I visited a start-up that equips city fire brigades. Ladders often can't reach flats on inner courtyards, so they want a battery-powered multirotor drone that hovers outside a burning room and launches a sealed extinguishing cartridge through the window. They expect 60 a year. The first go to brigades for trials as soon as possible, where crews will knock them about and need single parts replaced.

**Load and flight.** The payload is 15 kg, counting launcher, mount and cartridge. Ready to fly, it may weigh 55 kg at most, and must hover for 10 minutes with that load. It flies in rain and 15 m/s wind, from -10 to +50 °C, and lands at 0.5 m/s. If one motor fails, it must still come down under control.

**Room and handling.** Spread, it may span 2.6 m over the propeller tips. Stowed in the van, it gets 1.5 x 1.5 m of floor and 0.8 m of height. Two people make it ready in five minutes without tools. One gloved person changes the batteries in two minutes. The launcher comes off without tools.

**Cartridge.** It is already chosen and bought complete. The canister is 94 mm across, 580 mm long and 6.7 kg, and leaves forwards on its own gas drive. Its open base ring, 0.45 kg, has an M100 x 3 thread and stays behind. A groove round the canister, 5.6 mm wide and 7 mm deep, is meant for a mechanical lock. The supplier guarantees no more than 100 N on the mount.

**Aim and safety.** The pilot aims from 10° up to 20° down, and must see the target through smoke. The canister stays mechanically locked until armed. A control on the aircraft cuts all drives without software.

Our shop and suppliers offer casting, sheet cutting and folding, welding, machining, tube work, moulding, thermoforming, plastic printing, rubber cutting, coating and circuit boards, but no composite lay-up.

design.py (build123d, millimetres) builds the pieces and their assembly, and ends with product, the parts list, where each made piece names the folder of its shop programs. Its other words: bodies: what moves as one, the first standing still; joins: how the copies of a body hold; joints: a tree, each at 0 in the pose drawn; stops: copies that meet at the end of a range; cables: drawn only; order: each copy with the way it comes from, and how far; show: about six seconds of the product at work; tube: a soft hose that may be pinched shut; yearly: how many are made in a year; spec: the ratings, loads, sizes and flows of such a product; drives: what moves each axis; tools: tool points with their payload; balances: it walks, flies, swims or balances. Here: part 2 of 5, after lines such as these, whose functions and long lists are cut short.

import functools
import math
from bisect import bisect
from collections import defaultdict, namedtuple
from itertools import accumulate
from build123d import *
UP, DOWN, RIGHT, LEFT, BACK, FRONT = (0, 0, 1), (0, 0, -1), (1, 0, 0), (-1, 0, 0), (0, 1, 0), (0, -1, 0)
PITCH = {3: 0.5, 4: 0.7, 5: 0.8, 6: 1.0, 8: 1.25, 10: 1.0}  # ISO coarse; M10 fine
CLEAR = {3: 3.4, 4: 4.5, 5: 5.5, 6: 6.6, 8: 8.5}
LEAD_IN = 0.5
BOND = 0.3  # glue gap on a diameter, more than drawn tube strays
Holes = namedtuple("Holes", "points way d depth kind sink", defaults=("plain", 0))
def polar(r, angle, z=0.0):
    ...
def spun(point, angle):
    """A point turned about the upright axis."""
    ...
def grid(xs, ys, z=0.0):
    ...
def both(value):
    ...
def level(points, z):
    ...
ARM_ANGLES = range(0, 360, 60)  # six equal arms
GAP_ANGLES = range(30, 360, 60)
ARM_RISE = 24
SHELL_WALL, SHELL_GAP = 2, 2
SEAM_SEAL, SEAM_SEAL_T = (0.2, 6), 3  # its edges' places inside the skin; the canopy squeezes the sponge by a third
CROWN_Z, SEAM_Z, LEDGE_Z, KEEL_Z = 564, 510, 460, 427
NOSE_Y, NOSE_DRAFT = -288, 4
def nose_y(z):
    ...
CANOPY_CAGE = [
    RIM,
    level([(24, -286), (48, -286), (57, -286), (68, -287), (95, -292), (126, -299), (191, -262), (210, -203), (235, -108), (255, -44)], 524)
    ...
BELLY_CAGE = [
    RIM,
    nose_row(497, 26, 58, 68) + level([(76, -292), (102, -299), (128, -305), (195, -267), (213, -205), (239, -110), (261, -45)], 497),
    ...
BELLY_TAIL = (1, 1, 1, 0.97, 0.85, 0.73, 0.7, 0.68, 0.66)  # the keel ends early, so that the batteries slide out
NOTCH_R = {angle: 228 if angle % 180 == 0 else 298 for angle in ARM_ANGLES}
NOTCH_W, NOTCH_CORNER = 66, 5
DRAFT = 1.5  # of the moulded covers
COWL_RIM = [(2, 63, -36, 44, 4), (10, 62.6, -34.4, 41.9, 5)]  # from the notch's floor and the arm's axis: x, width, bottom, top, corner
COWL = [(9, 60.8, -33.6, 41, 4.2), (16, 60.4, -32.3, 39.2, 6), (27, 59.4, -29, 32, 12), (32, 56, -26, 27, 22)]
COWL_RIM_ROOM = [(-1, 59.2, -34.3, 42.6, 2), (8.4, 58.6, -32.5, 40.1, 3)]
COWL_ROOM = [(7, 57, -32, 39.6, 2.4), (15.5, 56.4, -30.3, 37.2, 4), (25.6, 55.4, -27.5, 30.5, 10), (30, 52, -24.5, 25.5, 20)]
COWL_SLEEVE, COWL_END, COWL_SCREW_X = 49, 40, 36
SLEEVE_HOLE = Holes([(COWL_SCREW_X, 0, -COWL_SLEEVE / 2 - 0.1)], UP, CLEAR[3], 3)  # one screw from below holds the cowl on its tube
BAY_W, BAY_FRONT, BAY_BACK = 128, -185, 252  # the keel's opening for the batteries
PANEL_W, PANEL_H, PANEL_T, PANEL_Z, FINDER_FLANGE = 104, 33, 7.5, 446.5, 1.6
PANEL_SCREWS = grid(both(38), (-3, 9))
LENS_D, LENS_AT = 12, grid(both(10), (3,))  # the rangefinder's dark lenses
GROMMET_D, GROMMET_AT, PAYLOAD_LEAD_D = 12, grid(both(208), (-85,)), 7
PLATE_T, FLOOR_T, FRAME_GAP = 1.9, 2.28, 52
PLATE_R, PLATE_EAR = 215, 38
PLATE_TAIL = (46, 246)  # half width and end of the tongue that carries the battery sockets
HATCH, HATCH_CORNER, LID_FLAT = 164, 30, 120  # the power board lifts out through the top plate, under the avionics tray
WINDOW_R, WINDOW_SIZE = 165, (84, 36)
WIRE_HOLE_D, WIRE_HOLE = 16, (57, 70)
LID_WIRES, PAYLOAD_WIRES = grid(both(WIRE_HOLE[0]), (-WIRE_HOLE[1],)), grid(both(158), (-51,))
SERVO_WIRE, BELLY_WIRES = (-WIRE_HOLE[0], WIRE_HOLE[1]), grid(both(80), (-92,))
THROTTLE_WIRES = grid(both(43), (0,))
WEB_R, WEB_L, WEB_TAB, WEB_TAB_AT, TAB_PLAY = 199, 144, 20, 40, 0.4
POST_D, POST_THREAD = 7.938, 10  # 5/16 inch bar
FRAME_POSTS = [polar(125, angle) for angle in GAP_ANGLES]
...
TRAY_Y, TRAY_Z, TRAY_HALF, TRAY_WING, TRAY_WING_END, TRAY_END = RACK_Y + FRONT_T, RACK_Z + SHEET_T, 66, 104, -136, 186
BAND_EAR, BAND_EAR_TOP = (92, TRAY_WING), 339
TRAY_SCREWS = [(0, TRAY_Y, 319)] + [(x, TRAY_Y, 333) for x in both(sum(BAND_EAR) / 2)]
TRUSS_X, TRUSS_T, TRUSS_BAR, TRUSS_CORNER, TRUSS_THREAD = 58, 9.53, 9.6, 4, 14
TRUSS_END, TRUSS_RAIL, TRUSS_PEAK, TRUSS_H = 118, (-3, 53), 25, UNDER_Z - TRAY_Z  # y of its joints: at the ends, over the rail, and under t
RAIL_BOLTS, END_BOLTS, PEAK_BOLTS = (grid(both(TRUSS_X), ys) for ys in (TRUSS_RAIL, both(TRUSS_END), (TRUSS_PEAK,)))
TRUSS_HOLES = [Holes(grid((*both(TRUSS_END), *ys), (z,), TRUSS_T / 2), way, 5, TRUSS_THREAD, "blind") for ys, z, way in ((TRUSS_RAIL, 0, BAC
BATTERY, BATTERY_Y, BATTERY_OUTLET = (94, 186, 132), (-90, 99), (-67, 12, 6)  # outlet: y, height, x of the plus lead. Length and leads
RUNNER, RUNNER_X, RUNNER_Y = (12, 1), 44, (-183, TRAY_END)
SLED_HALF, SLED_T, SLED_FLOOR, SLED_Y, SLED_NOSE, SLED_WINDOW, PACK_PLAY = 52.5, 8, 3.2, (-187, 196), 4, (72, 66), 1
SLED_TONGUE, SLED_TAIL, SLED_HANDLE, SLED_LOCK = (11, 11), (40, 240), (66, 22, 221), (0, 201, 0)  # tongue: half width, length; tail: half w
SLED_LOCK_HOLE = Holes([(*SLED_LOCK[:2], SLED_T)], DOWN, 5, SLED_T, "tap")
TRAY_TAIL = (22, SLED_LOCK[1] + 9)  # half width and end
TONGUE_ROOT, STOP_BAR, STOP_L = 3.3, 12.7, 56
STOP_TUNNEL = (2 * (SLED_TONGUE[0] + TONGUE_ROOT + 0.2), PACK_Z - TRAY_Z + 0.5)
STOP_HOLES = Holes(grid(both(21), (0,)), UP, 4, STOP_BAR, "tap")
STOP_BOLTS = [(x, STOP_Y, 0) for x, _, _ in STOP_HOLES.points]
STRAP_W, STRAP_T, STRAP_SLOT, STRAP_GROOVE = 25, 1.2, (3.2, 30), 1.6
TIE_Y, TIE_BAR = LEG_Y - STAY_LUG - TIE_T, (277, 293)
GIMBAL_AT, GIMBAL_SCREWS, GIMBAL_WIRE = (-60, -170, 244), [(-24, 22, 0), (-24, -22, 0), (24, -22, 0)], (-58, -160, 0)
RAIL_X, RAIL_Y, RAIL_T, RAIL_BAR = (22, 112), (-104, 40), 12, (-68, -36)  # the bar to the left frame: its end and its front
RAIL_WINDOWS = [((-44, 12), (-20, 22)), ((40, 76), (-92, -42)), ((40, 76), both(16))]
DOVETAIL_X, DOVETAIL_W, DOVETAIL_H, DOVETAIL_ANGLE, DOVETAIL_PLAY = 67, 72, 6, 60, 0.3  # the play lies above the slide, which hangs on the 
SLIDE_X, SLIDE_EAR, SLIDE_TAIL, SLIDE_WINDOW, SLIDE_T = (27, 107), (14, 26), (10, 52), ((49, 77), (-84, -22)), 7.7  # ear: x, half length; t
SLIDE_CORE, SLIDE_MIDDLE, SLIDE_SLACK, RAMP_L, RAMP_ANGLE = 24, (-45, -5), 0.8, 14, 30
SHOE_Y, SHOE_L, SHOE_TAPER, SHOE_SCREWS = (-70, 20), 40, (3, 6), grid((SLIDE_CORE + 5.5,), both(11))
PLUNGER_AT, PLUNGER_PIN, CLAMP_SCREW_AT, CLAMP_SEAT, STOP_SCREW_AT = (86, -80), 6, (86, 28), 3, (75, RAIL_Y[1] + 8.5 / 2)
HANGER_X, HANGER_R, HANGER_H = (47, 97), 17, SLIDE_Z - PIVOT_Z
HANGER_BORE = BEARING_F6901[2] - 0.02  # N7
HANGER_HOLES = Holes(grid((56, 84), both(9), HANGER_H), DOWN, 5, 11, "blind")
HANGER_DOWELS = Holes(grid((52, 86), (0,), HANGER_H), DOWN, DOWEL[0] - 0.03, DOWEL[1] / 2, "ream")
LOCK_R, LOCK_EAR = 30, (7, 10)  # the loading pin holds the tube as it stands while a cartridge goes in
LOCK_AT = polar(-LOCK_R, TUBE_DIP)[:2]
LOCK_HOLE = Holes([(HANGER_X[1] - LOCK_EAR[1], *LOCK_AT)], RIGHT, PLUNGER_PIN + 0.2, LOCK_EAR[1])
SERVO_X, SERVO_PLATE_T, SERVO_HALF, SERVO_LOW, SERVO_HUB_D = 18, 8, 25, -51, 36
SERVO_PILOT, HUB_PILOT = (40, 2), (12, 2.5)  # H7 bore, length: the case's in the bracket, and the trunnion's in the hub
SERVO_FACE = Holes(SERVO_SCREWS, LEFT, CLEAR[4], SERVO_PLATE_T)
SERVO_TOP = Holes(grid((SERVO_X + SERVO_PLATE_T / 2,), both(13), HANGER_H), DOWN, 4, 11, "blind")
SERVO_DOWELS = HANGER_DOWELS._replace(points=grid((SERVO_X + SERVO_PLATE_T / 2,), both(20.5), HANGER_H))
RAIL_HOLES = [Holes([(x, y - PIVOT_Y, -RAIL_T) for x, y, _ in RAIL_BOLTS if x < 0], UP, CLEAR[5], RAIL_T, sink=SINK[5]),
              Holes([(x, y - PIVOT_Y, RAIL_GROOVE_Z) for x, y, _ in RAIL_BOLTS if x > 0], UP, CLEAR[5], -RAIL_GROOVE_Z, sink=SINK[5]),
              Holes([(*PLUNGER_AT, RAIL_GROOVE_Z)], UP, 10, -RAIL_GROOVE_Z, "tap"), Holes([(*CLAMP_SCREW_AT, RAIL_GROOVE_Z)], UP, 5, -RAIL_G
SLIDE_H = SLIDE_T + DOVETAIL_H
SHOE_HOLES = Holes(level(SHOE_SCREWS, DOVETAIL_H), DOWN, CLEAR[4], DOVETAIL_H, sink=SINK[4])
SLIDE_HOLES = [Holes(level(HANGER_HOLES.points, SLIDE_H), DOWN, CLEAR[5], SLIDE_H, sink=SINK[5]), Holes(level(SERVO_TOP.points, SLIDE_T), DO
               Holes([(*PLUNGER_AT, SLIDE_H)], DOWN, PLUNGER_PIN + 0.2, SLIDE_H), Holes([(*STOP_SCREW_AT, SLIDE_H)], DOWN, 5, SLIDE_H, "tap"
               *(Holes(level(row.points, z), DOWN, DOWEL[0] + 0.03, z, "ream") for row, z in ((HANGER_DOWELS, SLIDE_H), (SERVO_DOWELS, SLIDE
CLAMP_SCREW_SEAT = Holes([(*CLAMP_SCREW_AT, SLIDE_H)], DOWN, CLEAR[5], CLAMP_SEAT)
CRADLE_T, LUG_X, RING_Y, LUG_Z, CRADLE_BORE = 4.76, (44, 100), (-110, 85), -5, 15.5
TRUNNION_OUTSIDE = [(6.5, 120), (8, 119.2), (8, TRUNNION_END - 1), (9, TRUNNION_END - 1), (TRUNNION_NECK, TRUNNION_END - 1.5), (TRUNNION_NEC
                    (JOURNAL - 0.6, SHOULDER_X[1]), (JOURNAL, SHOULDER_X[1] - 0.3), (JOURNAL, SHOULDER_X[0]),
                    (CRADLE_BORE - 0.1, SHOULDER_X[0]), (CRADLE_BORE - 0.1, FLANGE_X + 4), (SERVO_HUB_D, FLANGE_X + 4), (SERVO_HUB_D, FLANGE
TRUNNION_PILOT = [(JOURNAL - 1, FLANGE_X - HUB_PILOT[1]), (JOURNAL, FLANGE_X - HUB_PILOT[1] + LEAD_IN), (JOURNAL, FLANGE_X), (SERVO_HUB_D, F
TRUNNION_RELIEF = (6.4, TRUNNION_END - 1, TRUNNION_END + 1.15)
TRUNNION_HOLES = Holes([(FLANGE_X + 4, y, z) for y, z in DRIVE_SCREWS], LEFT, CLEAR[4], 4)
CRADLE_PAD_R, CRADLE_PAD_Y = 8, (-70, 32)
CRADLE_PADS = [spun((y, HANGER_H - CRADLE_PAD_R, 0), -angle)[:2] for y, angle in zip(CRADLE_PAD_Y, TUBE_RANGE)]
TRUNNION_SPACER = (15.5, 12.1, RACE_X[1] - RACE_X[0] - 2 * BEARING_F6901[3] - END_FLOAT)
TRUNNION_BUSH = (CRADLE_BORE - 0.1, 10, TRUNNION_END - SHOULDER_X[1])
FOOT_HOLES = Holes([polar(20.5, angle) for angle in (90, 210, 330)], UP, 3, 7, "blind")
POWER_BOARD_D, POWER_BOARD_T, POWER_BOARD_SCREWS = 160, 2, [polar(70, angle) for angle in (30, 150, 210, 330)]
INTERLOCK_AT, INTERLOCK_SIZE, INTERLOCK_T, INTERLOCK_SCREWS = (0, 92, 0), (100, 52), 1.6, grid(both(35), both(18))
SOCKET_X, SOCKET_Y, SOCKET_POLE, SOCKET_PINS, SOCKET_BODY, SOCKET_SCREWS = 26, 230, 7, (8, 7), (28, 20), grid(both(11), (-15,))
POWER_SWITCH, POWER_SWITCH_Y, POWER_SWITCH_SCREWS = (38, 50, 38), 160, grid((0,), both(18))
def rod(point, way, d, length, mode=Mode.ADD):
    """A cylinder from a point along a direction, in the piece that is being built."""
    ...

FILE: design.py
def block(xs, ys, zs, mode=Mode.ADD):
    """A box between two values on each axis."""
    with Locations((sum(xs) / 2, sum(ys) / 2, sum(zs) / 2)):
        Box(abs(xs[1] - xs[0]), abs(ys[1] - ys[0]), abs(zs[1] - zs[0]), mode=mode)


def drill(*rows):
    """Threads stand at their major diameter; a blind one has three pitches of tap drill under it."""
    for row in rows:
        with Locations(*[Plane(point, z_dir=-Vector(row.way)) for point in row.points]):
            top = (Align.CENTER, Align.CENTER, Align.MAX)
            Cylinder(row.d / 2, row.depth, align=top, mode=Mode.SUBTRACT)
            if row.kind == "blind":
                Cylinder((row.d - PITCH[row.d]) / 2, row.depth + 3 * PITCH[row.d], align=top, mode=Mode.SUBTRACT)
            if row.sink:
                Cone(row.d / 2, row.sink / 2, (row.sink - row.d) / 2, align=top, mode=Mode.SUBTRACT)


def turn(outline, axis=Axis.Z, mode=Mode.ADD):
    """Revolves an outline of (diameter, place), closed along the axis."""
    points = list(dict.fromkeys([(0, outline[0][1]), *((d / 2, a) for d, a in outline), (0, outline[-1][1])]))
    with BuildSketch(Plane.XZ if axis == Axis.Z else Plane(origin=(0, 0, 0), x_dir=BACK, z_dir=DOWN)) as half:
        Polygon(*points, align=None)
    revolve(half.sketch, axis, mode=mode)


def groove(size, outside, axis=Axis.Z):
    """A square groove (root diameter, from, to), open to the diameter outside."""
    d, start, end = size
    with BuildSketch(Plane.XZ if axis == Axis.Z else Plane(origin=(0, 0, 0), x_dir=BACK, z_dir=DOWN)) as half:
        with Locations(((d + outside) / 4, (start + end) / 2)):
            Rectangle(abs(outside - d) / 2, end - start)
    revolve(half.sketch, axis, mode=Mode.SUBTRACT)


def lead_in(point, way, d):
    """The chamfer at a bore's mouth."""
    with Locations(Plane(point, z_dir=-Vector(way))):
        Cone(d / 2, d / 2 + LEAD_IN, LEAD_IN, align=(Align.CENTER, Align.CENTER, Align.MAX), mode=Mode.SUBTRACT)


def slab(xs, ys, corner=0, mode=Mode.ADD):
    """A rectangle between two values on each axis, in the sketch that is being built."""
    with Locations((sum(xs) / 2, sum(ys) / 2)):
        size = (abs(xs[1] - xs[0]), abs(ys[1] - ys[0]))
        RectangleRounded(*size, corner, mode=mode) if corner else Rectangle(*size, mode=mode)


def lozenge(*circles):
    """A sketch wrapped round a row of circles (x, y, radius), each joined to the next by its tangents."""
    with BuildSketch() as shape:
        for x, y, r in circles:
            with Locations((x, y)):
                Circle(r)
        for (x0, y0, r0), (x1, y1, r1) in zip(circles, circles[1:]):
            heading, spread = math.atan2(y1 - y0, x1 - x0), math.acos((r0 - r1) / math.hypot(x1 - x0, y1 - y0))
            sides = [(math.cos(heading + s * spread), math.sin(heading + s * spread)) for s in (-1, 1)]
            Polygon(*[(x + r * sides[k][0], y + r * sides[k][1]) for x, y, r, k in ((x0, y0, r0, 0), (x1, y1, r1, 0), (x1, y1, r1, 1), (x0, y0, r0, 1))], align=None)
    return shape.sketch


def on_circle(sketch, r):
    """The corners of a sketch that lie on a circle about its origin."""
    return [v for v in sketch.vertices() if abs(math.hypot(v.X, v.Y) - r) < 1e-4]


def sleeve(outside, bore, length):
    with BuildPart() as part:
        with BuildSketch():
            Circle(outside / 2)
            Circle(bore / 2, mode=Mode.SUBTRACT)
        extrude(amount=length)
    return part.part


def tube(d, wall, length, holes=()):
    """A sawn tube along x."""
    with BuildPart() as part:
        with BuildSketch(Plane.YZ):
            Circle(d / 2)
            Circle(d / 2 - wall, mode=Mode.SUBTRACT)
        extrude(amount=length)
        drill(*holes)
    return part.part


def post(d, length, thread, depth):
    with BuildPart() as part:
        turn([(d, 0), (d, length)])
        drill(Holes([(0, 0, 0)], UP, thread, depth, "blind"), Holes([(0, 0, length)], DOWN, thread, depth, "blind"))
    return part.part


def bend_section(t, r, leg):
    """The section of a bend and its flange: the heel at the origin, the base toward +x, the flange toward +y."""
    with BuildSketch() as shape:
        with Locations((r + t, r + t)):
            Circle(r + t)
            Circle(r, mode=Mode.SUBTRACT)
        Rectangle(r + t, r + t, align=Align.MIN, mode=Mode.INTERSECT)
        with Locations((0, r + t)):
            Rectangle(t, leg - r - t, align=Align.MIN)
    return shape.sketch


# ================================================================ Shells


def smoothed(points, closed=False):
    """One round of corner cutting on a control polygon."""
    pairs = zip(points, points[1:] + points[:1] if closed else points[1:])
    cut = [a + (b - a) * t for a, b in pairs for t in (0.25, 0.75)]
    return cut if closed else [points[0], *cut[1:-1], points[-1]]


def shell_rings(cage, tail, inset, count=36):
    """Evenly spaced rings of points on the surface that a quarter cage controls, moved in by inset."""
    rings = []
    for k, row in enumerate(cage):
        half = [Vector(p) for p in row] + [Vector(x, -y * (tail[k] if tail else 1), row[-1][2]) for x, y, _ in row[::-1]]
        rings.append(smoothed(half + [Vector(-p.X, p.Y, p.Z) for p in half[::-1]], closed=True))
    fine = list(zip(*[smoothed(smoothed(smoothed(list(column)))) for column in zip(*rings)]))
    run = [0, *accumulate(sum((q - p).length for p, q in zip(a, b)) for a, b in zip(fine, fine[1:]))]
    spots = [(bisect(run, s := run[-1] * k / count) - 1, s) for k in range(count)]
    rings = [[p + (q - p) * ((s - run[i]) / (run[i + 1] - run[i])) for p, q in zip(fine[i], fine[i + 1])] for i, s in spots] + [list(fine[-1])]
    side, moved = math.copysign(1, rings[-1][0].Z - SEAM_Z), []
    for k, ring in enumerate(rings):
        along = [b - a for a, b in zip(rings[max(k - 1, 0)], rings[min(k + 1, count)])] if k else [Vector(0, 0, side)] * len(ring)
        normals = [(ring[(i + 1) % len(ring)] - ring[i - 1]).cross(along[i]).normalized() * side if k < count else Vector(0, 0, side) for i in range(len(ring))]
        moved.append([p - n * inset for p, n in zip(ring, normals)])
    return moved


def ring_wire(points):
    return Wire([Edge.make_spline(points, periodic=True, parameters=list(range(len(points) + 1)))])


def shell_body(cage, tail, inset=0):
    return Solid.make_loft([ring_wire(ring) for ring in shell_rings(cage, tail, inset)])


def arm_notches():
    with BuildSketch() as notches:
        for angle in ARM_ANGLES:
            with Locations(Rot(0, 0, angle) * Pos(NOTCH_R[angle] + 30, 0)):
                RectangleRounded(60, NOTCH_W, NOTCH_CORNER)
    return notches.sketch


def belly_openings():
    with BuildSketch() as openings:
        with Locations((0, (BAY_FRONT + BAY_BACK) / 2)):
            RectangleRounded(BAY_W, BAY_BACK - BAY_FRONT, 8)
        with Locations(*[(x, LEG_Y) for x in both(LEG_X + (BRACKET_IN + BOSS_R) / 2)]):
            RectangleRounded(BOSS_R - BRACKET_IN + 4, BRACKET_W + 4, NOTCH_CORNER)
    return openings.sketch


NOSE = Plane((0, nose_y(PANEL_Z), PANEL_Z), x_dir=RIGHT, z_dir=(0, -math.cos(math.radians(NOSE_DRAFT)), -math.sin(math.radians(NOSE_DRAFT))))
CANOPY_HOLES = [Holes(level(points, CROWN_Z), DOWN, d, SHELL_WALL) for points, d in ((CANOPY_POSTS, CLEAR[4]), (FOOT_HOLES.points, CLEAR[3]), ([(0, 0)], 9))]
SHELL_HOLES = [Holes(level(BELLY_POSTS, KEEL_Z), UP, CLEAR[4], SHELL_WALL), Holes(level(SWITCH_AT, KEEL_Z), UP, SWITCH_ROOM, SHELL_WALL), Holes(level(GROMMET_AT, LEDGE_Z - 1), UP, GROMMET_D, SHELL_WALL + 2)]
NOSE_HOLES = [Holes([tuple(NOSE.from_local_coords((x, y, 1))) for x, y, _ in points], tuple(-NOSE.z_dir), d, SHELL_WALL + 2) for points, d in ((PANEL_SCREWS, CLEAR[3]), (LENS_AT, LENS_D))]


def make_canopy():
    with BuildPart() as part:
        add(shell_body(CANOPY_CAGE, None))
        add(shell_body(CANOPY_CAGE, None, SHELL_WALL), mode=Mode.SUBTRACT)
        block(both(400), both(400), (KEEL_Z, SEAM_Z + SHELL_GAP / 2), Mode.SUBTRACT)
        extrude(arm_notches(), amount=CROWN_Z + 10, mode=Mode.SUBTRACT)
        drill(*CANOPY_HOLES)
    return part.part


def make_lower_shell():
    with BuildPart() as part:
        add(shell_body(BELLY_CAGE, BELLY_TAIL))
        add(shell_body(BELLY_CAGE, BELLY_TAIL, SHELL_WALL), mode=Mode.SUBTRACT)
        block(both(400), both(400), (SEAM_Z - SHELL_GAP / 2, CROWN_Z), Mode.SUBTRACT)
        extrude(arm_notches(), amount=CROWN_Z, mode=Mode.SUBTRACT)
        extrude(belly_openings(), amount=CROWN_Z, mode=Mode.SUBTRACT)
        drill(*SHELL_HOLES, *NOSE_HOLES)
    return part.part


def seam_seal(angle):
    """The flat strip that lies between the shells' edges, in the gap between two arms."""
    with BuildSketch() as strips:
        for inset, mode in zip(SEAM_SEAL, (Mode.ADD, Mode.SUBTRACT)):
            add(Face(ring_wire([Vector(p.X, p.Y) for p in shell_rings(CANOPY_CAGE, None, inset)[0]])), mode=mode)
        add(arm_notches(), mode=Mode.SUBTRACT)
    with BuildPart() as part:
        extrude(strips.faces().sort_by(Axis((0, 0, 0), polar(1, angle)))[-1], amount=SEAM_SEAL_T / 2, both=True)
    return part.part


def make_end_seal():
    return seam_seal(90)


def make_side_seal():
    return seam_seal(20)


def make_nose_panel():
    with BuildPart() as part:
        with BuildSketch():
            RectangleRounded(PANEL_W, PANEL_H, 4)
        extrude(amount=PANEL_T)
        chamfer(part.edges().group_by(Axis.Z)[-1], 1.5)
        drill(Holes(PANEL_SCREWS, UP, 2.3, PANEL_T - 1), Holes(LENS_AT, UP, LENS_D, PANEL_T))
    return part.part


def cowl_loft(rows):
    with BuildPart() as part:
        for x, width, bottom, top, corner in rows:
            with BuildSketch(Plane.YZ.offset(x)):
                with Locations((0, (bottom + top) / 2)):
                    RectangleRounded(width, top - bottom, corner)
        loft()
    return part.part


def arm_cowl_outside():
    with BuildPart() as part:
        add(cowl_loft(COWL_RIM))
        add(cowl_loft(COWL))
        turn([(COWL_SLEEVE + 0.3, 30), (COWL_SLEEVE, COWL_END)], Axis.X)
    return part.part


def arm_cowl_room():
    with BuildPart() as part:
        add(cowl_loft(COWL_RIM_ROOM))
        add(cowl_loft(COWL_ROOM))
        turn([(ARM_D + BOND + 0.25, 28), (ARM_D + BOND, COWL_END + 1)], Axis.X)
    return part.part


def make_arm_cowl():
    """Closes the shells' notch round an arm; hollow from behind."""
    with BuildPart() as part:
        add(arm_cowl_outside())
        add(arm_cowl_room(), mode=Mode.SUBTRACT)
        drill(SLEEVE_HOLE)
    return part.part


# ================================================================ Centre frame


def frame_plate(t, windows, holes):
    """The twelve-sided plate with what both plates have; holes: (points, diameter) of its own."""
    root_screws = [spun((BLOCK_R + x, y, 0), angle) for angle in ARM_ANGLES for x, y, _ in BLOCK_SCREWS + [(BLOCK_BOLT_X, 0, 0)]]
    with BuildPart() as part:
        with BuildSketch() as plan:
            Polygon(*[spun((PLATE_R, y, 0), angle)[:2] for angle in ARM_ANGLES for y in both(PLATE_EAR)], align=None)
            fillet(plan.vertices(), 10)
            with Locations(*[Rot(0, 0, angle) * Pos(WINDOW_R, 0) for angle in windows]):
                SlotOverall(*WINDOW_SIZE, rotation=90, mode=Mode.SUBTRACT)
            with Locations(*[Rot(0, 0, angle) * Pos(WEB_R, y) for angle in GAP_ANGLES for y in both(WEB_TAB_AT)]):
                Rectangle(PLATE_T + TAB_PLAY, WEB_TAB + TAB_PLAY, mode=Mode.SUBTRACT)
            for points, d in [(root_screws + FRAME_POSTS, CLEAR[4]), (LEG_BOLTS, CLEAR[5]), *holes]:
                with Locations(*level(points, 0)):
                    Circle(d / 2, mode=Mode.SUBTRACT)
        extrude(amount=t)
    return part.part


def at_legs(row):
    return [(s * (LEG_X + x), LEG_Y + y, 0) for s in (1, -1) for x, y, _ in row.points]


LEG_BOLTS, LEG_TOP_SCREWS, BELLY_FEET = at_legs(BRACKET_BOLTS), at_legs(LEG_BLOCK_TOP), at_legs(BRACKET_FEET)
SOCKETS = grid(both(SOCKET_X), (SOCKET_Y,))
SOCKET_BOLTS = [(x + u, y + v, 0) for x, y, _ in SOCKETS for u, v, _ in SOCKET_SCREWS]
POWER_SWITCHES = grid(both(SOCKET_X), (POWER_SWITCH_Y,))
POWER_SWITCH_BOLTS = [(x + u, y + v, 0) for x, y, _ in POWER_SWITCHES for u, v, _ in POWER_SWITCH_SCREWS]
INTERLOCK_POSTS = [(INTERLOCK_AT[0] + x, INTERLOCK_AT[1] + y, 0) for x, y, _ in INTERLOCK_SCREWS]


def make_bottom_plate():
    """Closed under the power board; it cools the two power switches."""
    half, end = PLATE_TAIL
    with BuildPart() as part:
        add(frame_plate(FLOOR_T, (30, 150, 270), [(PEAK_BOLTS + END_BOLTS, CLEAR[5]), (BELLY_POSTS, CLEAR[4]), (POWER_BOARD_SCREWS + POWER_SWITCH_BOLTS, CLEAR[3]),
                                                  ([SERVO_WIRE], GROMMET_D), (BELLY_WIRES, WIRE_HOLE_D)]))
        with BuildSketch() as tail:
            slab(both(half), (WEB_R + 3, end))
            fillet(tail.vertices().group_by(Axis.Y)[-1], 6)
            with Locations(*SOCKETS):
                RectangleRounded(*(size + 0.5 for size in SOCKET_BODY), 5, mode=Mode.SUBTRACT)
            with Locations(*SOCKET_BOLTS):
                Circle(CLEAR[3] / 2, mode=Mode.SUBTRACT)
        extrude(amount=FLOOR_T)
    return part.part


def make_top_plate():
    """A key reaches the leg brackets' screws through it."""
    with BuildPart() as part:
        add(frame_plate(PLATE_T, (30, 90, 150, 270), [(CANOPY_POSTS, CLEAR[4]), (LEG_TOP_SCREWS, CLEAR[5]), (PAYLOAD_WIRES, WIRE_HOLE_D), (INTERLOCK_POSTS[1::2], 8)]))
        with BuildSketch():
            RectangleRounded(HATCH, HATCH, HATCH_CORNER)
        extrude(amount=PLATE_T, mode=Mode.SUBTRACT)
    return part.part


def make_avionics_tray():
    with BuildPart() as part:
        with BuildSketch() as plan:
            RegularPolygon(LID_FLAT, 6, major_radius=False, rotation=30)
            fillet(plan.vertices(), 12)
            for points, d in ((FRAME_POSTS, CLEAR[4]), (INTERLOCK_POSTS, CLEAR[3]), (LID_WIRES + THROTTLE_WIRES, WIRE_HOLE_D)):
                with Locations(*points):
                    Circle(d / 2, mode=Mode.SUBTRACT)
        extrude(amount=PLATE_T)
    return part.part


def make_side_web():
    with BuildPart() as part:
        with BuildSketch():
            Rectangle(WEB_L, FRAME_GAP)
            with Locations(*grid(both(WEB_TAB_AT), (0,))):
                Rectangle(WEB_TAB, FRAME_GAP + 2 * PLATE_T)
            with Locations(*grid(both(34), (0,))):
                SlotOverall(56, 28, mode=Mode.SUBTRACT)
        extrude(amount=PLATE_T)
    return part.part


def make_frame_post():
    return post(POST_D, FRAME_GAP, 4, POST_THREAD)


def make_canopy_post():
    return post(POST_D, CANOPY_POST_L, 4, POST_THREAD)


def make_belly_post():
    return post(POST_D, BELLY_POST_L, 4, POST_THREAD)


# ================================================================ Arms


def make_root_block():
    with BuildPart() as part:
        with BuildSketch():
            RectangleRounded(BLOCK_L, BLOCK_W, 5)
            with Locations(*grid((0,), both(BLOCK_WAIST / 2 + 10))):
                RectangleRounded(BLOCK_WINDOW[0], 20, BLOCK_CORNER, mode=Mode.SUBTRACT)
            RectangleRounded(*BLOCK_WINDOW, BLOCK_CORNER, mode=Mode.SUBTRACT)
        extrude(amount=FRAME_GAP / 2, both=True)
        drill(Holes([(BLOCK_L / 2, 0, 0)], LEFT, BLOCK_BORE, BLOCK_L), *BLOCK_TOP, *BLOCK_BOTTOM, *BLOCK_BOLT)
        block(both(BLOCK_L), (0, BLOCK_W), both(BLOCK_SLIT / 2), Mode.SUBTRACT)
        lead_in((BLOCK_L / 2, 0, 0), LEFT, BLOCK_BORE)
    return part.part


def make_inner_tube():
    return tube(ARM_D, ARM_WALL, INNER_L, INNER_HOLES)


def cheek_relief():
    """What comes off the cheeks' lower corners, so that the tongue's shoulder swings past."""
    with BuildSketch() as shape:
        with BuildLine():
            RadiusArc(CHEEK_END[0], CHEEK_END[1], FORK_FLOOR)
            Polyline(*CHEEK_END[1:], (30, CHEEK_END[2][1]), (30, -40), (0, -40), CHEEK_END[0])
        make_face()
    return shape.sketch


def make_hinge_fork():
    with BuildPart() as part:
        turn(FORK_OUTSIDE, Axis.X)
        groove(FORK_RELIEF, 60, Axis.X)
        groove(SEAL_GROOVE, 60, Axis.X)
        turn(FORK_INSIDE, Axis.X, Mode.SUBTRACT)
        block((FORK_FLOOR, FORK_END), both(FORK_SLOT / 2), both(HINGE_D), Mode.SUBTRACT)
        with BuildSketch():
            with Locations((FORK_END - SLOT_LEAD_IN / 2, 0)):
                Trapezoid(FORK_SLOT + 2 * SLOT_LEAD_IN, SLOT_LEAD_IN, 45, rotation=90)
        extrude(amount=HINGE_D, both=True, mode=Mode.SUBTRACT)
        extrude(Plane.XZ * cheek_relief(), amount=HINGE_D, both=True, mode=Mode.SUBTRACT)
        drill(HINGE_PIN_FACE, HINGE_PIN_HOLE, FORK_WIRE_WAY, *cross_holes(FORK_PIN_X, CROSS_PIN_D, SPIGOT_D))
    return part.part


def tongue_relief():
    """What comes off the tongue: its nose is round about the pin, and its top slopes to let the leads bend."""
    with BuildSketch() as shape:
        with BuildLine():
            RadiusArc((0, -HINGE_DROP - TONGUE_NOSE), (-TONGUE_NOSE, -HINGE_DROP), TONGUE_NOSE)
            Polyline((-TONGUE_NOSE, -HINGE_DROP), *TONGUE_SLOPE, (5, 40), (-30, 40), (-30, -40), (6, -40), (6, -25), (0, -HINGE_DROP - TONGUE_NOSE))
        make_face()
    return shape.sketch


def make_hinge_tongue():
    with BuildPart() as part:
        turn(TONGUE_NEAR[:-1] + TONGUE_FAR[::-1], Axis.X)
        turn(TONGUE_INSIDE, Axis.X, Mode.SUBTRACT)
        for side in (1, -1):
            block((-TONGUE_NOSE, FORK_END), (side * TONGUE_W / 2, side * HINGE_D), both(HINGE_D), Mode.SUBTRACT)
        extrude(Plane.XZ * tongue_relief(), amount=HINGE_D, both=True, mode=Mode.SUBTRACT)
        drill(BUSH_HOLE, BUSH_SEAT, TONGUE_WIRE_WAY, WIRE_BUSH_SEAT, *cross_holes(TONGUE_PIN_X, CROSS_PIN_D, SPIGOT_D))
        lead_in(BUSH_SEAT.points[0], FRONT, BUSH_D)
        lead_in((WIRE_BUSH_X, 0, WIRE_WAY_Z), RIGHT, WIRE_WAY_D)
    return part.part


def make_lock_collar():
    with BuildPart() as part:
        turn(COLLAR_OUTSIDE, Axis.X)
        groove(GRIP, 60, Axis.X)
        turn(COLLAR_INSIDE, Axis.X, Mode.SUBTRACT)
    return part.part

def make_grip_band():
    return tube(BEAD_D, (BEAD_D - GRIP[0]) / 2, GRIP[2] - GRIP[1])


def arm_corners():
    """Where the straights of the arm's centre line meet."""
    first = BEND_STRAIGHT + BEND_R * math.tan(math.radians(BEND_ANGLE / 2))
    return [(0, 0, 0), (first, 0, 0), (ARM_END - ARM_START - first, 0, ARM_RISE), (ARM_END - ARM_START, 0, ARM_RISE)]


def make_arm_tube():
    with BuildPart() as part:
        with BuildLine() as path:
            FilletPolyline(*arm_corners(), radius=BEND_R)
        with BuildSketch(Plane.YZ):
            Circle(ARM_D / 2)
            Circle(ARM_BORE / 2, mode=Mode.SUBTRACT)
        sweep(path=path.wire())
        drill(*ARM_HOLES)
    return part.part


def make_lead_bung():
    with BuildPart() as part:
        with BuildSketch():
            Circle(BUNG_D / 2)
            with Locations((0, BUNG_SLOT_Z)):
                SlotOverall(*BUNG_SLOT, mode=Mode.SUBTRACT)
        extrude(amount=BUNG_T)
    return part.part


def make_antenna_clamp():
    """The coaxial lead leaves the antenna's stud sideways, by a slot that is open to both faces."""
    outside, width = ANTENNA_RING
    with BuildPart() as part:
        rod((-width / 2, 0, 0), RIGHT, outside, width)
        with BuildSketch(Plane.YZ):
            with Locations((2, -27)):
                RectangleRounded(26, 14, 4)
        extrude(amount=width / 2, both=True)
        rod((-width / 2, 0, 0), RIGHT, ARM_D + 0.3, width, Mode.SUBTRACT)
        block(both(width), (-7, -5.5), (-40, 0), Mode.SUBTRACT)
        drill(Holes([(0, -11, -29)], BACK, CLEAR[3], 5), Holes([(0, -6, -29)], BACK, 2.3, 9.5), Holes([ANTENNA_SEAT], UP, 6 + BOND, 8))
        block(both(width), [ANTENNA_SEAT[1] + y for y in both(COAX_SLOT / 2)], (-40, COAX_Z + 2), Mode.SUBTRACT)
    return part.part


# ================================================================ Pods and motors


def make_motor_clamp():
    with BuildPart() as part:
        with BuildSketch(Plane.YZ) as face:
            Circle(CLAMP_R)
            with Locations((0, CLAMP_FOOT)):
                Rectangle(2 * CLAMP_R, CLAMP_R, align=(Align.CENTER, Align.MAX), mode=Mode.SUBTRACT)
            Rectangle(2 * CLAMP_R, -CLAMP_FOOT, align=(Align.CENTER, Align.MAX))
            Rectangle(2 * CLAMP_LUG, -CLAMP_TOE, align=(Align.CENTER, Align.MAX))
            fillet([v for v in face.vertices() if abs(abs(v.X) - CLAMP_LUG) < 1e-4 and abs(v.Y - CLAMP_FOOT) < 1e-4], 4.1)
            Circle(CLAMP_BORE / 2, mode=Mode.SUBTRACT)
            Rectangle(CLAMP_SLIT, -CLAMP_TOE, align=(Align.CENTER, Align.MAX), mode=Mode.SUBTRACT)
        extrude(amount=CLAMP_L / 2, both=True)
        lead_in((-CLAMP_L / 2, 0, 0), RIGHT, CLAMP_BORE)
        drill(CLAMP_FEET, *CLAMP_HOLES, *CLAMP_SIDES)
    return part.part


def make_motor_plate():
    back = CLAMP_X - CLAMP_L / 2
    with BuildPart() as part:
        with BuildSketch() as plan:
            Circle(MOUNT_R)
            half = [(back, 27), *RIB_FOOT[:4:-1], (0, MOUNT_R - 3)]
            Polygon(*[(x, -y) for x, y in half], *half[::-1], align=None)
            for x, y, _ in POD_POSTS:
                add(lozenge((0, 0, 14), (x, y, 4.6)))
            fillet(on_circle(plan, MOUNT_R), 3.3)
            with Locations((MOUNT_SLOT_END - 40, 0)):
                RectangleRounded(80, MOUNT_SLOT, 8, mode=Mode.SUBTRACT)
            Circle(PILOT_D / 2, mode=Mode.SUBTRACT)
        extrude(amount=MOUNT_T)
        ear = [(RIB_X[0], RIB_IN), (RIB_EAR[0], RIB_IN), (RIB_EAR[0], RIB_IN + RIB_T), (RIB_X[0], RIB_IN + RIB_T)]
        for outline, height in ((RIB_FOOT, RIB_FOOT_H), (MOUNT_RIB, RIB_H), (ear, RIB_EAR[1])):
            with BuildSketch():
                Polygon(*outline, align=None)
                mirror(about=Plane.XZ)
            extrude(amount=MOUNT_T + height, dir=UP)
        drill(*MOUNT_HOLES, *RIB_HOLES, *EAR_HOLES)
    return part.part


def make_pod_post():
    with BuildPart() as part:
        turn([(POD_POST_D, 0), (POD_POST_D, POD_POST_L)])
        drill(*POD_POST_HOLES)
    return part.part


def seam_z(x):
    return POD_SEAM * (x - NECK_END) / (SEAM_KNEE - NECK_END)


def drafted(half, bottom, middle, top):
    """One side of a section that is widest at its parting."""
    lean = math.tan(math.radians(DRAFT))
    return [(half - lean * (middle - bottom), bottom), (half, middle), (half - lean * (top - middle), top)]


@functools.cache
def pod_body(inset):
    """The drum and its neck; the inside runs past the neck's end."""
    with BuildPart() as part:
        with BuildSketch(Plane.XZ) as drum:
            Polygon((0, POD_BOTTOM + inset), *drafted(POD_D / 2 - inset, POD_BOTTOM + inset, POD_SEAM, POD_TOP - inset), (0, POD_TOP - inset), align=None)
            fillet([v for v in drum.vertices() if v.X > 1 and abs(v.Y - POD_SEAM) > 1], 5 - inset)
        revolve(axis=Axis.Z)
        for k, (x, width, bottom, top, corner) in enumerate(NECK):
            x -= 0.5 * inset * (k == 0)
            side = drafted(width / 2 - inset, bottom + inset, seam_z(x), top - inset)
            with BuildSketch(Plane.YZ.offset(x)) as section:
                Polygon(*side, *[(-y, z) for y, z in side[::-1]], align=None)
                fillet([v for v in section.vertices() if abs(v.Y - seam_z(x)) > 1], corner - inset)
        loft()
        if not inset:
            with BuildSketch(Plane.XZ):
                Polygon((-130, -40), *[(-x, z) for x, z in drafted(-NECK_END, -40, 0, 40)], (-130, 40), align=None)
            extrude(amount=40, both=True, mode=Mode.SUBTRACT)
    return part.part


def beside_seam(side):
    """All that lies above (1) or below (-1) the seam's gap."""
    lift = side * SEAM_GAP / 2
    with BuildPart() as part:
        with BuildSketch(Plane.XZ):
            Polygon((-150, seam_z(-150) + lift), (SEAM_KNEE, POD_SEAM + lift), (100, POD_SEAM + lift), (100, side * 80), (-150, side * 80), align=None)
        extrude(amount=100, both=True)
    return part.part


def pod_cowl_room():
    with BuildPart() as part:
        add(pod_body(POD_WALL))
        turn([(POD_MOUTH + 0.3, POD_TOP - 4), (POD_MOUTH, POD_TOP + 1)])
    return part.part


def make_pod_cowl():
    with BuildPart() as part:
        add(pod_body(0))
        add(pod_cowl_room(), mode=Mode.SUBTRACT)
        add(beside_seam(1), mode=Mode.INTERSECT)
        drill(*COWL_HOLES, *CLAMP_ACCESS)
    return part.part


def pod_cover_outside():
    with BuildPart() as part:
        add(pod_body(0))
        for angle in VENT_ANGLES:
            rod(polar(52, angle, POD_BOTTOM - 12), polar(1, angle), 34, 20, Mode.SUBTRACT)
        with Locations(*level(COVER_SCREWS, POD_BOTTOM)):
            Cone(3.6, 3.2, MOUNT_Z - POD_BOTTOM - COVER_SEAT, align=(Align.CENTER, Align.CENTER, Align.MIN), mode=Mode.SUBTRACT)
        drill(Holes(level(COVER_SCREWS, MOUNT_Z), DOWN, CLEAR[3], COVER_SEAT))
    return part.part


def pod_cover_room():
    with BuildPart() as part:
        add(pod_body(POD_WALL))
        with Locations(*level(COVER_SCREWS, POD_BOTTOM)):
            Cone(5.3, 4.8, MOUNT_Z - POD_BOTTOM, align=(Align.CENTER, Align.CENTER, Align.MIN), mode=Mode.SUBTRACT)
    return part.part


def make_pod_cover():
    with BuildPart() as part:
        add(pod_cover_outside())
        add(pod_cover_room(), mode=Mode.SUBTRACT)
        add(beside_seam(-1), mode=Mode.INTERSECT)
        drill(*[row._replace(points=[Vector(row.points[0]) - row.way], depth=row.depth + 1) for row in NECK_HOLES])
    return part.part


def make_stator_carrier():
    with BuildPart() as part:
        turn(CARRIER_OUTSIDE + CARRIER_PILOT[1::-1])
        turn(HIGH_SEAT + LOW_SEAT[::-1], mode=Mode.SUBTRACT)
        drill(CARRIER_HOLES)
    return part.part


def make_shaft_spacer():
    return sleeve(*SHAFT_SPACER)


def make_motor_bell():
    with BuildPart() as part:
        turn(BELL_OUTSIDE)
        turn(BELL_INSIDE, mode=Mode.SUBTRACT)
        drill(*BELL_HOLES)
    return part.part


def make_motor_shaft():
    with BuildPart() as part:
        turn(SHAFT_OUTSIDE)
        groove(SHAFT_GROOVE, 20)
    return part.part


def hub_outline():
    return lozenge((-BLADE_AT, 0, ROOT_D / 2), (0, 0, HUB_D / 2), (BLADE_AT, 0, ROOT_D / 2))


def make_propeller_hub():
    with BuildPart() as part:
        extrude(hub_outline(), amount=HUB_T)
        rod((0, 0, HUB_T), UP, HUB_D - 2, HUB_BOSS_H)
        drill(*HUB_HOLES, HUB_BUSH_SEATS, HUB_RECESS)
    return part.part


def make_blade_bush():
    return sleeve(*BLADE_BUSH)


def make_hub_cap():
    with BuildPart() as part:
        extrude(hub_outline(), amount=CAP_T)
        for point, d in [((0, 0, 0), HUB_D - 1), *((p, ROOT_D - 1) for p in BLADE_BOLTS)]:
            rod(point, UP, d, CAP_H)
        drill(*CAP_HOLES, *CAP_SEATS, SPRING_SEATS, CAP_BUSH_SEATS)
    return part.part


# ================================================================ Landing gear


def make_leg_bracket():
    with BuildPart() as part:
        with BuildSketch(Plane.XZ):
            Circle(BOSS_R)
            Polygon((BRACKET_IN, BRACKET_TOP), (BRACKET_IN, BRACKET_HEEL), polar(BOSS_R, 245)[:2], (BOSS_R, 0), (BOSS_R, BRACKET_TOP), align=None)
        extrude(amount=BRACKET_W / 2, both=True)
        block((BRACKET_IN, BRACKET_STEP), both(BRACKET_W), (-BOSS_R, BRACKET_HEEL), Mode.SUBTRACT)
        block((BRACKET_IN, BOSS_R), both(BRACKET_SLOT / 2), (-BOSS_R, BRACKET_ROOF), Mode.SUBTRACT)
        drill(BRACKET_EYE, BRACKET_DOWELS, BRACKET_BOLTS, BRACKET_FEET)
    return part.part


def make_leg_block():
    with BuildPart() as part:
        with BuildSketch():
            with Locations((LEG_BLOCK_X, 0)):
                RectangleRounded(*LEG_BLOCK, 6)
                RectangleRounded(*LEG_BLOCK_WINDOW, BLOCK_CORNER, mode=Mode.SUBTRACT)
        extrude(amount=FRAME_GAP)
        drill(*LEG_BLOCK_HOLES, LEG_BLOCK_TOP)
    return part.part


def socket_head():
    """The round eye of the leg, seen along its pivot."""
    with BuildSketch() as shape:
        Circle(BOSS_R)
        Polygon(polar(BOSS_R, 13)[:2], polar(BOSS_R, 167)[:2], (-SOCKET_D / 2 - 0.1, SOCKET_NECK + 3), (-SOCKET_D / 2 - 0.1, SOCKET_END), (SOCKET_D / 2 + 0.1, SOCKET_END), (SOCKET_D / 2 + 0.1, SOCKET_NECK + 3), align=None)
    return shape.sketch


def make_leg_socket():
    with BuildPart() as part:
        turn(SOCKET_OUTSIDE)
        turn(SOCKET_INSIDE, mode=Mode.SUBTRACT)
        extrude(Plane.XZ * socket_head(), amount=SOCKET_D, both=True, mode=Mode.INTERSECT)
        for side in (1, -1):
            block(both(SOCKET_D), (side * HEAD_W / 2, side * SOCKET_D), (SOCKET_NECK, BOSS_R), Mode.SUBTRACT)
        with BuildSketch(Plane.YZ):
            with Locations(*grid(both(HEAD_W / 2), (BOSS_R,))):
                RegularPolygon(HEAD_LEAD_IN, 4)
        extrude(amount=SOCKET_D, both=True, mode=Mode.SUBTRACT)
        drill(SOCKET_EYE, SOCKET_DOWELS, *SOCKET_HOLES)
    return part.part


def make_leg_tube():
    return tube(LEG_D, LEG_WALL, LEG_TUBE_L, LEG_HOLES)


def slit_ring(outside, width, lug, toe):
    """A clamp for the landing gear's tube, with its lugs along -x."""
    with BuildPart() as part:
        with BuildSketch() as face:
            Circle(outside / 2)
            Rectangle(-toe, 2 * lug, align=(Align.MAX, Align.CENTER))
            fillet([v for v in on_circle(face, outside / 2) if v.X < 0], 3.3)
            Circle(LEG_SEAT / 2, mode=Mode.SUBTRACT)
            Rectangle(-toe, STAY_SLIT, align=(Align.MAX, Align.CENTER), mode=Mode.SUBTRACT)
        extrude(amount=width / 2, both=True)
    return part.part


def make_stay_clamp():
    with BuildPart() as part:
        add(slit_ring(STAY_D, STAY_T, STAY_LUG, STAY_TOE))
        drill(STAY_HOLE)
    return part.part


def make_skid_clamp():
    with BuildPart() as part:
        add(slit_ring(*LEG_RING[::2], SKID_LUG, SKID_TOE))
        drill(*SKID_PINCH)
    return part.part


def make_skid_tee():
    with BuildPart() as part:
        with BuildSketch(Plane.XZ):
            Circle(TEE_R)
            Rectangle(2 * TEE_R, TEE_SHOULDER, align=(Align.CENTER, Align.MIN))
            Circle(LEG_SEAT / 2, mode=Mode.SUBTRACT)
        extrude(amount=TEE_W / 2, both=True)
        rod((0, 0, TEE_SHOULDER), UP, TEE_SPIGOT_D, TEE_SPIGOT)
        chamfer(part.edges().group_by(Axis.Z)[-1], LEAD_IN)
        lead_in((0, TEE_W / 2, 0), FRONT, LEG_SEAT)
        drill(Holes([(0, 0, TEE_SHOULDER + TEE_SPIGOT)], DOWN, TEE_BORE, TEE_SPIGOT), *TEE_HOLES)
    return part.part


def make_red_ring():
    return sleeve(*LEG_RING)


def make_skid():
    return tube(LEG_D, LEG_WALL, SKID_L, SKID_HOLES)


LEG = Pos(LEG_X, 0, LEG_Z) * Rot(0, -LEG_SPLAY, 0)
TIE_EYE = (LEG * Pos(STAY_BOLT, 0, STAY_Z)).position


def make_leg_tie():
    """Ties leg to leg, and passes free under the rack."""
    low, high = TIE_BAR
    with BuildPart() as part:
        with BuildSketch():
            add(lozenge((-TIE_EYE.X, TIE_EYE.Z, 6), (-130, 283, 9), (-108, (low + high) / 2, (high - low) / 2)))
            mirror(about=Plane.YZ)
            slab(both(108), TIE_BAR)
            with Locations(*[(x, TIE_EYE.Z) for x in both(TIE_EYE.X)]):
                Circle(CLEAR[5] / 2, mode=Mode.SUBTRACT)
        extrude(amount=TIE_T, dir=UP)
    return part.part


# ================================================================ Belly plate and rack


def belly_plate_plan():
    inner, outer = BELLY_ARM
    half = [(BELLY_HALF, RACK_Y + SHEET_T + SHEET_R), (BELLY_HALF, BAY_FRONT - 10), (outer, BAY_FRONT + 20), (outer, LEG_Y - 40), (BELLY_HALF, LEG_Y - 26), (BELLY_HALF, LEG_Y + 26),
            (outer, LEG_Y + 46), (outer - 8, BELLY_END), (inner + 8, BELLY_END), (inner, LEG_Y + 46), (inner, BAY_FRONT - 2)]
    with BuildSketch() as plan:
        Polygon(*half, *[(-x, y) for x, y in half[::-1]], align=None)
        fillet([v for v in plan.vertices() if v.Y > BAY_FRONT - 20], 5)
        for points, d in ((BELLY_POSTS + BELLY_FEET, CLEAR[4]), (SWITCH_AT, SWITCH_THREAD + 0.3)):
            with Locations(*points):
                Circle(d / 2, mode=Mode.SUBTRACT)
    return plan.sketch


def make_belly_plate():
    with BuildPart() as part:
        extrude(Plane.XY.offset(KEEL_Z) * belly_plate_plan(), amount=SHEET_T, dir=DOWN)
        extrude(Plane((0, RACK_Y, KEEL_Z), x_dir=BACK, z_dir=LEFT) * bend_section(SHEET_T, SHEET_R, BELLY_FLANGE), amount=BELLY_HALF, both=True)
        drill(BELLY_HOLES)
    return part.part


GIMBAL_BOLTS = [(GIMBAL_AT[0] + x, GIMBAL_AT[1] + y, 0) for x, y, _ in GIMBAL_SCREWS]


def tray_plan():
    half = [(TRAY_WING, TRAY_Y + SHEET_T + SHEET_R), (TRAY_WING, TRAY_WING_END), (TRAY_HALF, TRAY_WING_END + 14), (TRAY_HALF, TRAY_END - 16), (RUNNER_X + 8, TRAY_END), TRAY_TAIL]
    with BuildSketch() as plan:
        Polygon(*half, *[(-x, y) for x, y in half[::-1]], align=None)
        fillet([v for v in plan.vertices() if v.Y > BAY_FRONT], 8)
        with Locations(*grid((-28.5, -9.5, 9.5, 28.5), (-140, -40, 50, 145))):
            SlotOverall(40, 11, rotation=90, mode=Mode.SUBTRACT)
        for points, d in ((RAIL_BOLTS + END_BOLTS + [SLED_LOCK], CLEAR[5]), (STOP_BOLTS, CLEAR[4]), (GIMBAL_BOLTS, CLEAR[3]), ([GIMBAL_WIRE], 12)):
            with Locations(*points):
                Circle(d / 2, mode=Mode.SUBTRACT)
    return plan.sketch


def make_battery_tray():
    with BuildPart() as part:
        extrude(Plane.XY.offset(RACK_Z) * tray_plan(), amount=SHEET_T, dir=UP)
        extrude(Plane((0, TRAY_Y, RACK_Z), x_dir=BACK, z_dir=RIGHT) * bend_section(SHEET_T, SHEET_R, RACK_BAND - RACK_Z), amount=TRAY_WING, both=True)
        for side in (1, -1):
            block([side * x for x in BAND_EAR], (TRAY_Y, TRAY_Y + SHEET_T), (RACK_BAND, BAND_EAR_TOP))
        drill(Holes(TRAY_SCREWS, BACK, CLEAR[4], SHEET_T))
    return part.part


def make_battery_stop():
    """A bridge on the tray, which takes the sled's tongue."""
    with BuildPart() as part:
        block(both(STOP_L / 2), both(STOP_BAR / 2), (0, STOP_BAR))
        block(both(STOP_TUNNEL[0] / 2), both(STOP_BAR), (0, STOP_TUNNEL[1]), Mode.SUBTRACT)
        drill(STOP_HOLES)
    return part.part


def sled_plan():
    (front, back), (tongue, reach), (tail, end) = SLED_Y, SLED_TONGUE, SLED_TAIL
    half = [(tongue - SLED_NOSE, front - reach), (tongue, front - SLED_NOSE), (tongue, front), (SLED_HALF - SLED_NOSE, front), (SLED_HALF, front + 4 * SLED_NOSE), (SLED_HALF, back), (tail, back + 14), (tail, end)]
    with BuildSketch() as plan:
        Polygon(*half, *[(-x, y) for x, y in half[::-1]], align=None)
        fillet(plan.vertices().group_by(Axis.Y)[-1], 14)
        fillet([v for v in plan.vertices() if abs(v.Y - back - 14) < 1e-4], 8)
        fillet([v for v in plan.vertices() if abs(v.Y - front) < 1e-4 and abs(v.X) < tongue + 1], TONGUE_ROOT)
    return plan.sketch


def pack_pockets():
    with BuildSketch() as plan:
        with Locations(*grid((0,), BATTERY_Y)):
            RectangleRounded(BATTERY[0] + PACK_PLAY, BATTERY[1] + PACK_PLAY, 6.5)
    return plan.sketch


def make_battery_sled():
    """A pocket for each pack, whose strap passes through two slots and a groove; the tail is the handle."""
    width, length, _ = BATTERY
    with BuildPart() as part:
        extrude(sled_plan(), amount=SLED_T, dir=UP)
        block(both(SLED_HALF), (SLED_Y[0] - SLED_TONGUE[1], SLED_Y[0]), (SLED_FLOOR, SLED_T), Mode.SUBTRACT)
        extrude(Pos(0, 0, SLED_FLOOR) * pack_pockets(), amount=SLED_T, dir=UP, mode=Mode.SUBTRACT)
        with BuildSketch():
            with Locations(*grid((0,), BATTERY_Y)):
                with Locations(*grid((0,), both(length / 4 + 4))):
                    RectangleRounded(*SLED_WINDOW, 8)
                with Locations(*grid(both((width + STRAP_SLOT[0]) / 2 - 0.1), (0,))):
                    SlotOverall(*STRAP_SLOT[::-1], rotation=90)
            with Locations((0, SLED_HANDLE[2])):
                SlotOverall(*SLED_HANDLE[:2])
        extrude(amount=SLED_T, mode=Mode.SUBTRACT)
        for y in BATTERY_Y:
            block(both(SLED_HALF), [y + v for v in both(STRAP_SLOT[1] / 2 + 1)], (0, STRAP_GROOVE), Mode.SUBTRACT)
        drill(SLED_LOCK_HOLE)
    return part.part


def rack_frame_blank():
    """x runs aft and y up. Its bars meet at the screws; the bottom plate is its top chord."""
    low = TRUSS_BAR / 2
    front, peak, back = (Vector(y, TRUSS_H) for y in (-TRUSS_END, TRUSS_PEAK, TRUSS_END))
    front_foot, front_rail, back_rail, back_foot = (Vector(y, low) for y in (-TRUSS_END, *TRUSS_RAIL, TRUSS_END))
    notches = [(foot, *(foot + (top - foot) * 1.2 for top in tops)) for foot, tops in ((front_rail, (peak, front)), (back_rail, (back, peak)))]
    with BuildSketch() as windows:
        for corners in [(front_foot, front_rail, front), (front_rail, back_rail, peak), (back_rail, back_foot, back), *notches]:
            with BuildSketch(mode=Mode.PRIVATE) as window:
                Polygon(*corners, align=None)
                offset(amount=-low, kind=Kind.INTERSECTION)
                fillet(window.vertices(), TRUSS_CORNER)
            add(window.sketch)
    with BuildPart() as part:
        block(both(TRUSS_END + 6), (0, TRUSS_H), (0, TRUSS_T))
        extrude(windows.sketch, amount=TRUSS_T, dir=UP, mode=Mode.SUBTRACT)
    return part.part


def make_rack_frame():
    with BuildPart() as part:
        add(rack_frame_blank())
        drill(*TRUSS_HOLES)
    return part.part


def make_rack_front():
    with BuildPart() as part:
        with BuildSketch() as face:
            with Locations((0, RACK_Z)):
                Rectangle(2 * RACK_HALF, RACK_TOP - RACK_Z, align=(Align.CENTER, Align.MIN))
            fillet(face.vertices().group_by(Axis.Y)[0], RACK_CORNER)
            with Locations((0, RACK_TOP)):
                Rectangle(2 * RACK_RAIL[0], RACK_RAIL[1] - RACK_TOP, align=(Align.CENTER, Align.MIN))
            fillet([v for v in face.vertices() if v.Y > RACK_BAND], 2)
            with Locations(*grid(both(RACK_TAB_X), RACK_RAIL[1:])):
                Rectangle(*RACK_TAB, align=(Align.CENTER, Align.MIN))
            with Locations(*grid(both(sum(RACK_WINDOW) / 2), ((RACK_BAND + RACK_TOP) / 2,))):
                RectangleRounded(RACK_WINDOW[1] - RACK_WINDOW[0], RACK_TOP - RACK_BAND, 3, mode=Mode.SUBTRACT)
            with Locations(*[(x, z) for x, _, z in TRAY_SCREWS], *grid(both(LINK_X), LINK_Z[:1])):
                Circle(CLEAR[4] / 2, mode=Mode.SUBTRACT)
        extrude(amount=FRONT_T)
    return part.part


def make_rack_band():
    """The strap across the foot of the rack's front."""
    with BuildPart() as part:
        with BuildSketch() as face:
            slab(both(RACK_HALF), (RACK_Z, RACK_BAND))
            fillet(face.vertices().group_by(Axis.Y)[0], RACK_CORNER)
            for side in (1, -1):
                slab([side * x for x in BAND_EAR], (RACK_BAND - 6, BAND_EAR_TOP), 5)
            with Locations(*[(x, z) for x, _, z in TRAY_SCREWS]):
                Circle(CLEAR[4] / 2, mode=Mode.SUBTRACT)
        extrude(amount=LINK_T)
    return part.part


def make_rack_link():
    with BuildPart() as part:
        with BuildSketch():
            SlotCenterToCenter(LINK_Z[1] - LINK_Z[0], LINK_W, rotation=90)
            with Locations(*grid((0,), both((LINK_Z[1] - LINK_Z[0]) / 2))):
                Circle(CLEAR[4] / 2, mode=Mode.SUBTRACT)
        extrude(amount=LINK_T)
    return part.part


# ================================================================ Tube mount


def flank(height):
    """Half the groove's width at a height above its mouth."""
    return DOVETAIL_W / 2 + height / math.tan(math.radians(DOVETAIL_ANGLE))


def dovetail(z, low, slack=0):
    """The dovetail's section in x and z; its narrow side lies at z, and so much lower than the groove's mouth."""
    narrow, wide = flank(-low) - slack, flank(DOVETAIL_H - low) - slack
    with BuildSketch() as shape:
        Polygon((DOVETAIL_X - narrow, z), (DOVETAIL_X + narrow, z), (DOVETAIL_X + wide, z + DOVETAIL_H), (DOVETAIL_X - wide, z + DOVETAIL_H), align=None)
    return shape.sketch

def make_dovetail_rail():
    with BuildPart() as part:
        with BuildSketch() as plan:
            slab(RAIL_X, RAIL_Y)
            slab((RAIL_BAR[0], RAIL_X[0]), (RAIL_BAR[1], RAIL_Y[1]))
            fillet(plan.vertices().filter_by(lambda v: v.X < RAIL_X[0] + 1 and v.Y > RAIL_Y[0] + 1), 6.5)
            for xs, ys in RAIL_WINDOWS:
                slab(xs, ys, 8, Mode.SUBTRACT)
        extrude(amount=RAIL_T, dir=DOWN)
        extrude(Plane.XZ * dovetail(-RAIL_T, 0), amount=RAIL_Y[1] - RAIL_Y[0], both=True, mode=Mode.SUBTRACT)
        drill(*RAIL_HOLES)
    return part.part


def slide_tongue():
    """What stands above the slide's plate, seen from above: the core between the shoes, the metal middle and the tail."""
    with BuildSketch() as plan:
        slab([DOVETAIL_X + x for x in both(SLIDE_CORE)], RAIL_Y)
        slab([DOVETAIL_X + x for x in both(flank(DOVETAIL_H - DOVETAIL_PLAY) - SLIDE_SLACK)], SLIDE_MIDDLE)
        fillet(plan.vertices().filter_by(lambda v: abs(v.X - DOVETAIL_X) < SLIDE_CORE + 1 and RAIL_Y[0] + 1 < v.Y < RAIL_Y[1] - 1), 4.8)
        slab([STOP_SCREW_AT[0] + x for x in both(SLIDE_TAIL[0])], (RAIL_Y[1], SLIDE_TAIL[1]))
        fillet(plan.vertices().filter_by(lambda v: abs(v.X - STOP_SCREW_AT[0]) < SLIDE_TAIL[0] + 1 and v.Y > 0), 4.8)
    return plan.sketch


def make_dovetail_slide():
    nose = SLIDE_H - RAMP_L * math.tan(math.radians(RAMP_ANGLE))
    with BuildPart() as part:
        with BuildSketch() as plan:
            slab(SLIDE_X, RAIL_Y)
            slab((SLIDE_EAR[0], SLIDE_X[0]), both(SLIDE_EAR[1]))
            fillet(plan.vertices().filter_by(lambda v: abs(v.Y) < SLIDE_EAR[1] + 1), 4.8)
            add(slide_tongue())
        extrude(amount=SLIDE_T)
        with BuildSketch(Plane.XY.offset(SLIDE_T)):
            add(slide_tongue())
        extrude(amount=DOVETAIL_H)
        with BuildSketch(Plane.XZ):
            slab(SLIDE_X, (SLIDE_T, SLIDE_H))
            add(dovetail(SLIDE_T, DOVETAIL_PLAY, SLIDE_SLACK), mode=Mode.SUBTRACT)
        extrude(amount=RAIL_Y[1] - RAIL_Y[0], both=True, mode=Mode.SUBTRACT)
        with BuildSketch(Plane.YZ):
            Polygon((RAIL_Y[0], nose), (RAIL_Y[0] + RAMP_L, SLIDE_H), (RAIL_Y[0], SLIDE_H), align=None)
        extrude(amount=RAIL_X[1], mode=Mode.SUBTRACT)
        with BuildSketch():
            slab(*SLIDE_WINDOW, 6.5)
        extrude(amount=SLIDE_H, mode=Mode.SUBTRACT)
        drill(*SLIDE_HOLES, CLAMP_SCREW_SEAT)
    return part.part


def shoe_edge():
    """The shoe's upper edge, tapered at both ends and drawn on past them; x from the middle of the dovetail."""
    x, (drop, run) = flank(DOVETAIL_H - DOVETAIL_PLAY), SHOE_TAPER
    return [(x - 2 * drop, -SHOE_L / 2 - run), (x, run - SHOE_L / 2), (x, SHOE_L / 2 - run), (x - 2 * drop, SHOE_L / 2 + run)]


def make_slide_shoe():
    edge = shoe_edge()
    with BuildPart() as part:
        with BuildSketch(Plane.XY.offset(DOVETAIL_H)):
            Polygon((0, edge[0][1]), *edge, (0, edge[-1][1]), align=None)
        extrude(amount=DOVETAIL_H, dir=DOWN, taper=90 - DOVETAIL_ANGLE)
        block((SLIDE_CORE, DOVETAIL_W), both(SHOE_L / 2), (0, DOVETAIL_H), Mode.INTERSECT)
        drill(SHOE_HOLES)
    return part.part


def make_hanger():
    with BuildPart() as part:
        with BuildSketch(Plane.YZ.offset(HANGER_X[0])):
            Circle(HANGER_R)
            Rectangle(2 * HANGER_R, HANGER_H, align=(Align.CENTER, Align.MIN))
        extrude(amount=HANGER_X[1] - HANGER_X[0])
        with BuildSketch(Plane.YZ.offset(HANGER_X[1] - LOCK_EAR[1])) as ear:
            add(lozenge((0, 0, HANGER_R), (*LOCK_AT, LOCK_EAR[0])))
            Rectangle(2 * HANGER_R, HANGER_H, align=(Align.CENTER, Align.MIN))
            fillet(ear.vertices().filter_by(lambda v: abs(v.X + HANGER_R) < 1e-4 and 0 < v.Y < HANGER_R), 6.5)
        extrude(amount=LOCK_EAR[1], dir=RIGHT)
        drill(Holes([(HANGER_X[0], 0, 0)], RIGHT, HANGER_BORE, HANGER_X[1] - HANGER_X[0]), HANGER_HOLES, HANGER_DOWELS, LOCK_HOLE)
        lead_in((HANGER_X[0], 0, 0), RIGHT, HANGER_BORE)
        lead_in((HANGER_X[1], 0, 0), LEFT, HANGER_BORE)
    return part.part


def make_servo_bracket():
    with BuildPart() as part:
        with BuildSketch(Plane.YZ.offset(SERVO_X)) as face:
            with Locations((0, SERVO_LOW)):
                Rectangle(2 * SERVO_HALF, HANGER_H - SERVO_LOW, align=(Align.CENTER, Align.MIN))
            fillet(face.vertices().group_by(Axis.Y)[0], 6)
            Circle(SERVO_PILOT[0] / 2, mode=Mode.SUBTRACT)
        extrude(amount=SERVO_PLATE_T)
        lead_in((SERVO_X, 0, 0), RIGHT, SERVO_PILOT[0])
        drill(SERVO_FACE, SERVO_TOP, SERVO_DOWELS)
    return part.part


def make_trunnion():
    with BuildPart() as part:
        turn(TRUNNION_OUTSIDE + TRUNNION_PILOT[-2::-1], Axis.X)
        groove(TRUNNION_RELIEF, 8.5, Axis.X)
        drill(TRUNNION_HOLES)
    return part.part


def make_trunnion_spacer():
    return sleeve(*TRUNNION_SPACER)


def make_trunnion_bush():
    return sleeve(*TRUNNION_BUSH)


def cradle_plate_blank():
    with BuildPart() as part:
        with BuildSketch():
            add(lozenge((RING_Y[0], LUG_Z, 6), (0, 0, 20), (RING_Y[1], LUG_Z, 6)))
            add(lozenge((*CRADLE_PADS[0], CRADLE_PAD_R), (0, 0, 18), (*CRADLE_PADS[1], CRADLE_PAD_R)))
        extrude(amount=CRADLE_T, dir=UP)
    return part.part
